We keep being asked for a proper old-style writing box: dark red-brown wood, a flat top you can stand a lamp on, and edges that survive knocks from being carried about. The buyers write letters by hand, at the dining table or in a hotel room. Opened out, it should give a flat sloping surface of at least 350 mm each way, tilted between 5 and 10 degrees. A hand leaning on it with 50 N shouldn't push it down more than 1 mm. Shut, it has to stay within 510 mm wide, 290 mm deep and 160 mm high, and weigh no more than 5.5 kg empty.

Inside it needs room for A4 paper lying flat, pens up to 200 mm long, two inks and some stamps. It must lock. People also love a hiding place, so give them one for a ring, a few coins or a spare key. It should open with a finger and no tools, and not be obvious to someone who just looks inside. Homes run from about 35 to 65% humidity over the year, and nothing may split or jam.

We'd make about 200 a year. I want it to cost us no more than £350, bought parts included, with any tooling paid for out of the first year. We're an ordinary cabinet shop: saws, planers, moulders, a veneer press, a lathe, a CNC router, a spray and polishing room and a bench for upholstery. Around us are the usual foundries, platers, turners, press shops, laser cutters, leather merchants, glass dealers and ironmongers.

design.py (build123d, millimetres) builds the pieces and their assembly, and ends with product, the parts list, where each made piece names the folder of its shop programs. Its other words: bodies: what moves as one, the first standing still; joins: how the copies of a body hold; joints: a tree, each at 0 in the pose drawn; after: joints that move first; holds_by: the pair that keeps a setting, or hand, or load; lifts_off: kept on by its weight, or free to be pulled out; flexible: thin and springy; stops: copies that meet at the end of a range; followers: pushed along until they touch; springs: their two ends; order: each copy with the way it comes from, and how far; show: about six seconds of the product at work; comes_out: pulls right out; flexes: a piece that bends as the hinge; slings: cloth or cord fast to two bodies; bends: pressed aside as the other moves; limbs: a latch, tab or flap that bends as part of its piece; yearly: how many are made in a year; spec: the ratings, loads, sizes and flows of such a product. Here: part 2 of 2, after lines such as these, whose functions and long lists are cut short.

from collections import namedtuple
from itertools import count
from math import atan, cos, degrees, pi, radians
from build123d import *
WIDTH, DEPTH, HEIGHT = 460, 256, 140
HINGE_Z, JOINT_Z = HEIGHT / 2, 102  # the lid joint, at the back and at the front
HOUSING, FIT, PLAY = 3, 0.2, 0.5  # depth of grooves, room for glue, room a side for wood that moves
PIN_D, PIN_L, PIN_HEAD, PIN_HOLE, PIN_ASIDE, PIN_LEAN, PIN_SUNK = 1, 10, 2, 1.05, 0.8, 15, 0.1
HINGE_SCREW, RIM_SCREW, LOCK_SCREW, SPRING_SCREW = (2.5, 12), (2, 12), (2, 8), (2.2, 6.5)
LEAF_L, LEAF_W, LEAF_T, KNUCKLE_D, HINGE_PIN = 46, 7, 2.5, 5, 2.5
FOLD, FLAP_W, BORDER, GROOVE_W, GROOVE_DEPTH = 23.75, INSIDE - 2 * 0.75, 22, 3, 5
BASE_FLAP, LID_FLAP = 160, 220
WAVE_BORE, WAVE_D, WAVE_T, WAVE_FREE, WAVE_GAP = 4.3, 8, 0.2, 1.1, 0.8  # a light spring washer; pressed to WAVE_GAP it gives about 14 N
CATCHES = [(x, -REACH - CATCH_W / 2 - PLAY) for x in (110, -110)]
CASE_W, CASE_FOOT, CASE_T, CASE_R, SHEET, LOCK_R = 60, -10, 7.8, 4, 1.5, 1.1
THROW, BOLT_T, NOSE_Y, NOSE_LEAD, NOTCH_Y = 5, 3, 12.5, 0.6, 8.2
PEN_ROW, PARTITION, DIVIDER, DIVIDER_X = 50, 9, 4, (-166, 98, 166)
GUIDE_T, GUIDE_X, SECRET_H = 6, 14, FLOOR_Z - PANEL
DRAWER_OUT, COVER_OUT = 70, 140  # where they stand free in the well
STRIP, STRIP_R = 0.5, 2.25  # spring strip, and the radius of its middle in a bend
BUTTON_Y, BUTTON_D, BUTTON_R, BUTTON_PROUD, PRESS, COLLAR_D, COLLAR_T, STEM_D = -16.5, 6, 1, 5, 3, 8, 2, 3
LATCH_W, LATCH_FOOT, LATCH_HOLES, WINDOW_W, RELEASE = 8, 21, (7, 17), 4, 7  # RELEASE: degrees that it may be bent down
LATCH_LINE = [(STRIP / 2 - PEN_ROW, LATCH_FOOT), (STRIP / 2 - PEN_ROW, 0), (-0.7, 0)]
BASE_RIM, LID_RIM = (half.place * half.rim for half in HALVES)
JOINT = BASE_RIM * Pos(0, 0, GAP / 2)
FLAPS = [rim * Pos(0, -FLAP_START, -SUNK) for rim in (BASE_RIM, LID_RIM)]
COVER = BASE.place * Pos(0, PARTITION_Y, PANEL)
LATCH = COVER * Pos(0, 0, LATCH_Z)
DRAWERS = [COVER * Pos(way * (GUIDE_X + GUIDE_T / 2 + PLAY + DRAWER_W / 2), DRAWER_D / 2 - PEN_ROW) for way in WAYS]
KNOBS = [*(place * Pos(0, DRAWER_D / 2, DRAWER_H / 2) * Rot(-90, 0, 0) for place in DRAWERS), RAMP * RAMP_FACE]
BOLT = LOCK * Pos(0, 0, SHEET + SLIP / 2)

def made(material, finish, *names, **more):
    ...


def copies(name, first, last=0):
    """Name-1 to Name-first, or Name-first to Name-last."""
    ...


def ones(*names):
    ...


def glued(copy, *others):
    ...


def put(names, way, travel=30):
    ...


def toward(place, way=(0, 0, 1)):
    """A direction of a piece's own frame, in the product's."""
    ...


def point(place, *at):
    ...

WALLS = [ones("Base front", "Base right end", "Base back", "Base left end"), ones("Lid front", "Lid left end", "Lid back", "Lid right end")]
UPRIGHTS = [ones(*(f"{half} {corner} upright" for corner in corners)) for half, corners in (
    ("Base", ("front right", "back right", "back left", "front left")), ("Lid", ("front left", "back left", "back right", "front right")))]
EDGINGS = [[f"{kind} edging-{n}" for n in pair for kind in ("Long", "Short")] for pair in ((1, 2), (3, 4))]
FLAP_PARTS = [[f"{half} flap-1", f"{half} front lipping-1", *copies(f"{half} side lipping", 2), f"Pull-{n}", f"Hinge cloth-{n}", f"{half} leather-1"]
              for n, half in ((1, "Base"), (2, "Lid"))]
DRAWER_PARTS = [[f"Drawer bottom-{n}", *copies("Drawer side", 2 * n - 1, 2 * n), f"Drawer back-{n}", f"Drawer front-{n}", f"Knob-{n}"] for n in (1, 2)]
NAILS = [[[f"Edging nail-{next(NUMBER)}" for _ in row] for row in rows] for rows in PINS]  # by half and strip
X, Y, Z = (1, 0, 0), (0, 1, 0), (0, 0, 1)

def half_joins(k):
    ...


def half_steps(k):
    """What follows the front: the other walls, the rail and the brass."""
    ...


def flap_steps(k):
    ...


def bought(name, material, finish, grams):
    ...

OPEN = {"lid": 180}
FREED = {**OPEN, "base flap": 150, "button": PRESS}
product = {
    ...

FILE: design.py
    "pieces": {
        **made("mahogany", "mahogany", *(name[:-2] for name in WALLS[0] + WALLS[1]), "Top veneer", "Rail", "Paper board", "Lid ledge", "Front ledge",
               "Base front lipping", "Lid front lipping", "Base side lipping", "Lid side lipping", "Pen floor", "Partition", "Divider", "Tray bearer", "Pen tray",
               "Stamp ramp", "Guide", "Cheek", "Cover", "Drawer front", "Drawer back", "Drawer side", "Drawer bottom"),
        **made("plywood", "mahogany", "Bottom", "Top", "Base flap", "Lid flap"),  # mahogany-faced plywood
        **made("brass C360", "brass", "Long edging", "Short edging", *(name[:-2] for name in UPRIGHTS[0] + UPRIGHTS[1]), "Knob", "Catch pivot", "Release button"),
        **made("brass C260", "brass", "Cartouche", "Escutcheon", "Flap catch", "Catch washer", "Cover keeper"),
        **made("spring steel", "blackened steel", "Cover latch"), **made("spring steel", "blackened steel", "Ejector", flexible=True),
        **made("leather", "#1f4030 leather", "Base leather", "Lid leather", "Spine leather"),
        **made("fabric", "#1f4030 fabric", "Hinge cloth", "Pull"),
        **made("felt", "#2a241e felt", "Baize"),
        **bought(f"brass nail {PIN_D} x {PIN_L}", "brass", "brass", {"Edging nail": 0.07}),
        **bought(f"solid brass strap hinge {LEAF_L} x {LEAF_W}, opens flat", "brass", "brass", {"Fork leaf": 6.5, "Tongue leaf": 6}),
        **bought(f"brass two-lever half-mortise box lock {CASE_W}", "brass", "brass", {"Lock case": 60, "Bolt": 9}),
        **bought("link plate, sold with the box lock", "brass", "brass", {"Link plate": 15}),
        **bought("pipe key, sold with the box lock", "steel", "nickel", {"Key": 10}),
        **{name: {"bought": f"WOOD {d}x{length}", "finish": "brass"} for name, (d, length) in (
            ("Hinge screw", HINGE_SCREW), ("Lock screw", LOCK_SCREW), ("Link screw", RIM_SCREW), ("Catch screw", RIM_SCREW))},
        "Spring screw": {"bought": "TAPPING 2.2x6.5"},
        "Wave washer": {"bought": f"wave spring washer {WAVE_BORE} x {WAVE_D} x {WAVE_T}, free height {WAVE_FREE}", "material": "spring steel", "finish": "blackened steel",
                        "grams": 0.06, "flexible": True},
        "Inkwell": {"bought": "square glass inkwell 46 with brass screw cap", "material": "glass", "finish": "clear", "grams": 100},
        "Inkwell cap": {"bought": "square glass inkwell 46 with brass screw cap", "material": "brass", "finish": "brass", "grams": 12}},
    "bodies": {
        "base": ["Bottom-1"],
        "lid": [*WALLS[1], *UPRIGHTS[1], *EDGINGS[1], *sum(NAILS[1], []), "Rail-2", "Front ledge-2", *copies("Hinge screw", 7, 12),
                *ones("Top", "Top veneer", "Cartouche", "Link plate", "Paper board"),
                *(copy for name in ("Lid ledge", "Tongue leaf", "Link screw", "Catch screw", "Catch pivot", "Catch washer", "Wave washer") for copy in copies(name, 2))],
        "base flap": FLAP_PARTS[0], "lid flap": FLAP_PARTS[1], "catch 1": ["Flap catch-1"], "catch 2": ["Flap catch-2"],
        "bolt": ["Bolt-1"], "button": ["Release button-1"],
        "cover": ones("Cover", "Cover keeper") + copies("Ejector", 2) + copies("Spring screw", 6),
        "drawer 1": DRAWER_PARTS[0], "drawer 2": DRAWER_PARTS[1]},
    "joins": [
        *half_joins(0), *half_joins(1), *glued("Bottom-1", "Baize-1", *copies("Guide", 2), *copies("Cheek", 2)),
        *glued("Top-1", "Top veneer-1", "Cartouche-1"), *glued("Paper board-1", "Top-1", "Rail-2"), *glued("Lid front-1", "Front ledge-2"),
        *glued("Lid left end-1", "Lid ledge-1"), *glued("Lid right end-1", "Lid ledge-2"),
        *glued("Base front-1", "Escutcheon-1", "Pen floor-1", *copies("Guide", 2), *copies("Divider", 3)),
        *glued("Pen floor-1", "Partition-1", *WALLS[0][1::2]), *glued("Partition-1", "Front ledge-1", *copies("Divider", 3), *WALLS[0][1::2]),
        *(join for n, end in enumerate(WALLS[0][1::2], 1) for join in (
            [f"Tray bearer-{n}", "Pen floor-1", "glue"], ["Pen tray-1", f"Tray bearer-{n}", "rests"], [f"Inkwell-{n}", "Pen floor-1", "rests"], [f"Cheek-{n}", end, "glue"])),
        *(join for bottom, a, b, back, front, knob in DRAWER_PARTS for join in glued(front, knob, bottom, a, b) + glued(back, bottom, a, b) + glued(bottom, a, b)),
        *glued("Stamp ramp-1", "Knob-3"), ["Stamp ramp-1", "Pen floor-1", "rests"], ["Key-1", "Pen tray-1", "rests"]],
    "joints": [
        {"name": "lid", "type": "hinge", "on": "base", "moves": "lid", "at": [0, DEPTH / 2, HINGE_Z], "axis": [-1, 0, 0], "range": [0, 180], "holds_by": "hand"},  # no stay: its weight keeps it shut or open
        {"name": "bolt", "type": "slide", "on": "base", "moves": "bolt", "at": point(BOLT, 0, NOTCH_Y), "axis": X, "range": [0, THROW], "holds_by": ["Lock case-1", "Bolt-1"]},
        *({"name": f"catch {n}", "type": "hinge", "on": "lid", "moves": f"catch {n}", "at": point(LID_RIM, *at), "axis": toward(LID_RIM, (0, 0, -1)), "range": [0, 90],
           "after": OPEN, "holds_by": [f"Wave washer-{n}", f"Flap catch-{n}"]} for n, at in enumerate(CATCHES, 1)),
        {"name": "base flap", "type": "hinge", "on": "base", "moves": "base flap", "at": point(BASE_RIM, 0, -FOLD), "axis": [-1, 0, 0], "range": [0, 180],
         "after": OPEN, "flexes": "Base leather-1"},
        {"name": "lid flap", "type": "hinge", "on": "lid", "moves": "lid flap", "at": point(LID_RIM, 0, -FOLD), "axis": X, "range": [0, 180],
         "after": {**OPEN, "catch 1": 90, "catch 2": 90}, "flexes": "Lid leather-1"},
        {"name": "button", "type": "slide", "on": "base", "moves": "button", "at": point(COVER, 0, BUTTON_Y, SECRET_H), "axis": [0, 0, -1], "range": [0, PRESS], "after": OPEN},
        # Cover and drawers run on the bottom until they stand free in the well, and are lifted from there
        {"name": "cover", "type": "slide", "on": "base", "moves": "cover", "at": point(COVER, 0, 0), "axis": Y, "range": [0, COVER_OUT], "lifts_off": True,
         "after": FREED, "holds_by": ["Cover latch-1", "Cover keeper-1"]},
        *({"name": f"drawer {n}", "type": "slide", "on": "base", "moves": f"drawer {n}", "at": point(place, 0, 0), "axis": Y, "range": [0, DRAWER_OUT], "comes_out": True,
           "after": {**FREED, "cover": COVER_OUT}} for n, place in enumerate(DRAWERS, 1))],
    "limbs": [{"name": "release", "of": "Cover latch-1", "box": [[-LATCH_W, STRIP_R + STRIP - PEN_ROW, -STRIP_R], [LATCH_W, 0, STRIP_R]],
               "at": point(LATCH, 0, STRIP_R + STRIP - PEN_ROW), "axis": [-1, 0, 0], "range": [0, RELEASE]}],
    "followers": [{"joint": "release", "between": ["release", "Release button-1"], "toward": -1}],

    "stops": [
        {"joint": "lid", "at": 0, "between": ["Link plate-1", "Lock case-1"]}, {"joint": "lid", "at": 180, "between": ["Lid back-1", "Base back-1"]},
        {"joint": "bolt", "at": 0, "between": ["Bolt-1", "Lock case-1"]}, {"joint": "bolt", "at": THROW, "between": ["Bolt-1", "Lock case-1"]},
        {"joint": "base flap", "at": 0, "between": ["Base front lipping-1", "Front ledge-1"]}, {"joint": "lid flap", "at": 0, "between": ["Lid side lipping-1", "Lid ledge-1"]},
        {"joint": "button", "at": 0, "between": ["Release button-1", "Pen floor-1"]}, {"joint": "button", "at": PRESS, "between": ["Release button-1", "Bottom-1"]},
        {"joint": "cover", "at": 0, "between": ["Cover-1", "Cheek-1"]},
        *({"joint": f"drawer {n}", "at": 0, "between": [f"Drawer back-{n}", "Base front-1"]} for n in (1, 2))],
    "slings": [["Hinge cloth-1", "base", "base flap"], ["Hinge cloth-2", "lid", "lid flap"], ["Spine leather-1", "base", "lid"]],
    "bends": [[f"Ejector-{n}", f"Guide-{n}"] for n in (1, 2)],
    "springs": [{"copy": "Cover latch-1", "from": ["base", point(LATCH, 0, *LATCH_LINE[0])], "to": ["button", point(LATCH, (WINDOW_W + BUTTON_D) / 4, BUTTON_Y, STRIP / 2)]}],

    "order": [
        {"group": "cover", "steps": [{"put": ["Cover-1"]}, *(put(names, (0, -1, 0)) for names in (["Cover keeper-1", *copies("Ejector", 2)], copies("Spring screw", 6)))]},
        *({"group": f"drawer {n}", "steps": [{"put": [bottom]}, put([a, b], Z, 40), put([back], (0, -1, 0)), put([front], Y), put([knob], Y)]}
          for n, (bottom, a, b, back, front, knob) in enumerate(DRAWER_PARTS, 1)),
        {"group": "pen floor", "steps": [{"put": ["Pen floor-1"]}, put(["Release button-1"], (0, 0, -1))]},
        {"group": "lid", "steps": [
            {"put": ["Top-1"]}, put(["Top veneer-1"], Z), put(["Cartouche-1"], Z), put(["Lid front-1"], (0, -1, 0)),
            put(["Front ledge-2"], Y), *half_steps(1), put(["Lid ledge-1"], X), put(["Lid ledge-2"], (-1, 0, 0)), *flap_steps(1),
            *(put(names, toward(LID_RIM)) for names in (
                ["Link plate-1", *copies("Catch washer", 2)], copies("Wave washer", 2), copies("Flap catch", 2), copies("Catch pivot", 2),
                copies("Link screw", 2) + copies("Catch screw", 2)))]},
        {"put": ["Bottom-1"]}, put(["Base front-1"], (0, -1, 0)), put(["Escutcheon-1"], (0, -1, 0)), put(ones("Lock case", "Bolt"), Y), put(["Cover latch-1"], Y),
        put(copies("Lock screw", 2) + copies("Spring screw", 7, 8), Y), put(copies("Guide", 2) + copies("Cheek", 2), Y, 70),
        {"put": ["@pen floor"], "path": [[0, HOUSING + 1, 0], [0, 0, 100]]}, *half_steps(0), put(["Partition-1"], Z, 60), put(copies("Divider", 3), Z, 60),
        put(["Front ledge-1"], Y), put(copies("Tray bearer", 2), Z, 60),
        *({"put": [f"@drawer {n}"], "path": [[0, DRAWER_OUT, 0], [0, 0, 100]]} for n in (1, 2)),
        {"put": ["@cover"], "path": [[0, 30, 0], [0, 0, 100]]},
        put(ones("Pen tray", "Stamp ramp"), Z, 60), put(["Knob-3"], toward(KNOBS[2])), *(put([f"Inkwell-{n}", f"Inkwell cap-{n}"], Z, 60) for n in (1, 2)), put(["Key-1"], Z),
        # The hinges are screwed on and the spine is laid with the two halves lying open, back to back
        *flap_steps(0), put(["Spine leather-1"], toward(JOINT)),
        *(put([f"Fork leaf-{1 + k}", f"Tongue leaf-{2 - k}"], toward(JOINT)) for k in (0, 1)), put(copies("Hinge screw", 6), toward(JOINT)),
        put(["@lid"], toward(JOINT), 60), put(copies("Hinge screw", 7, 12), toward(LID_RIM)), put(["Baize-1"], (0, 0, -1))],
    "show": [{"move": move, "seconds": seconds} for move, seconds in (
        ({"bolt": THROW}, 0.1), ({"bolt": 0}, 0.1), (OPEN, 2), ({"catch 1": 90, "catch 2": 90}, 0.5), ({"lid flap": 55}, 0.7), ({"lid flap": 0}, 0.6),
        ({"base flap": 150}, 1), ({"button": PRESS}, 0.2), ({"cover": 120}, 0.5), ({"button": 0}, 0.1), ({"drawer 1": 45, "drawer 2": 45}, 0.6))],
    "spec": {"size": [WIDTH, DEPTH, HEIGHT], "loads": [{"on": "Base flap-1", "newtons": 50, "way": [0, 0, -1], "at": point(FLAPS[0], 0, -BASE_FLAP / 2)}]},  # a writer's hand
}
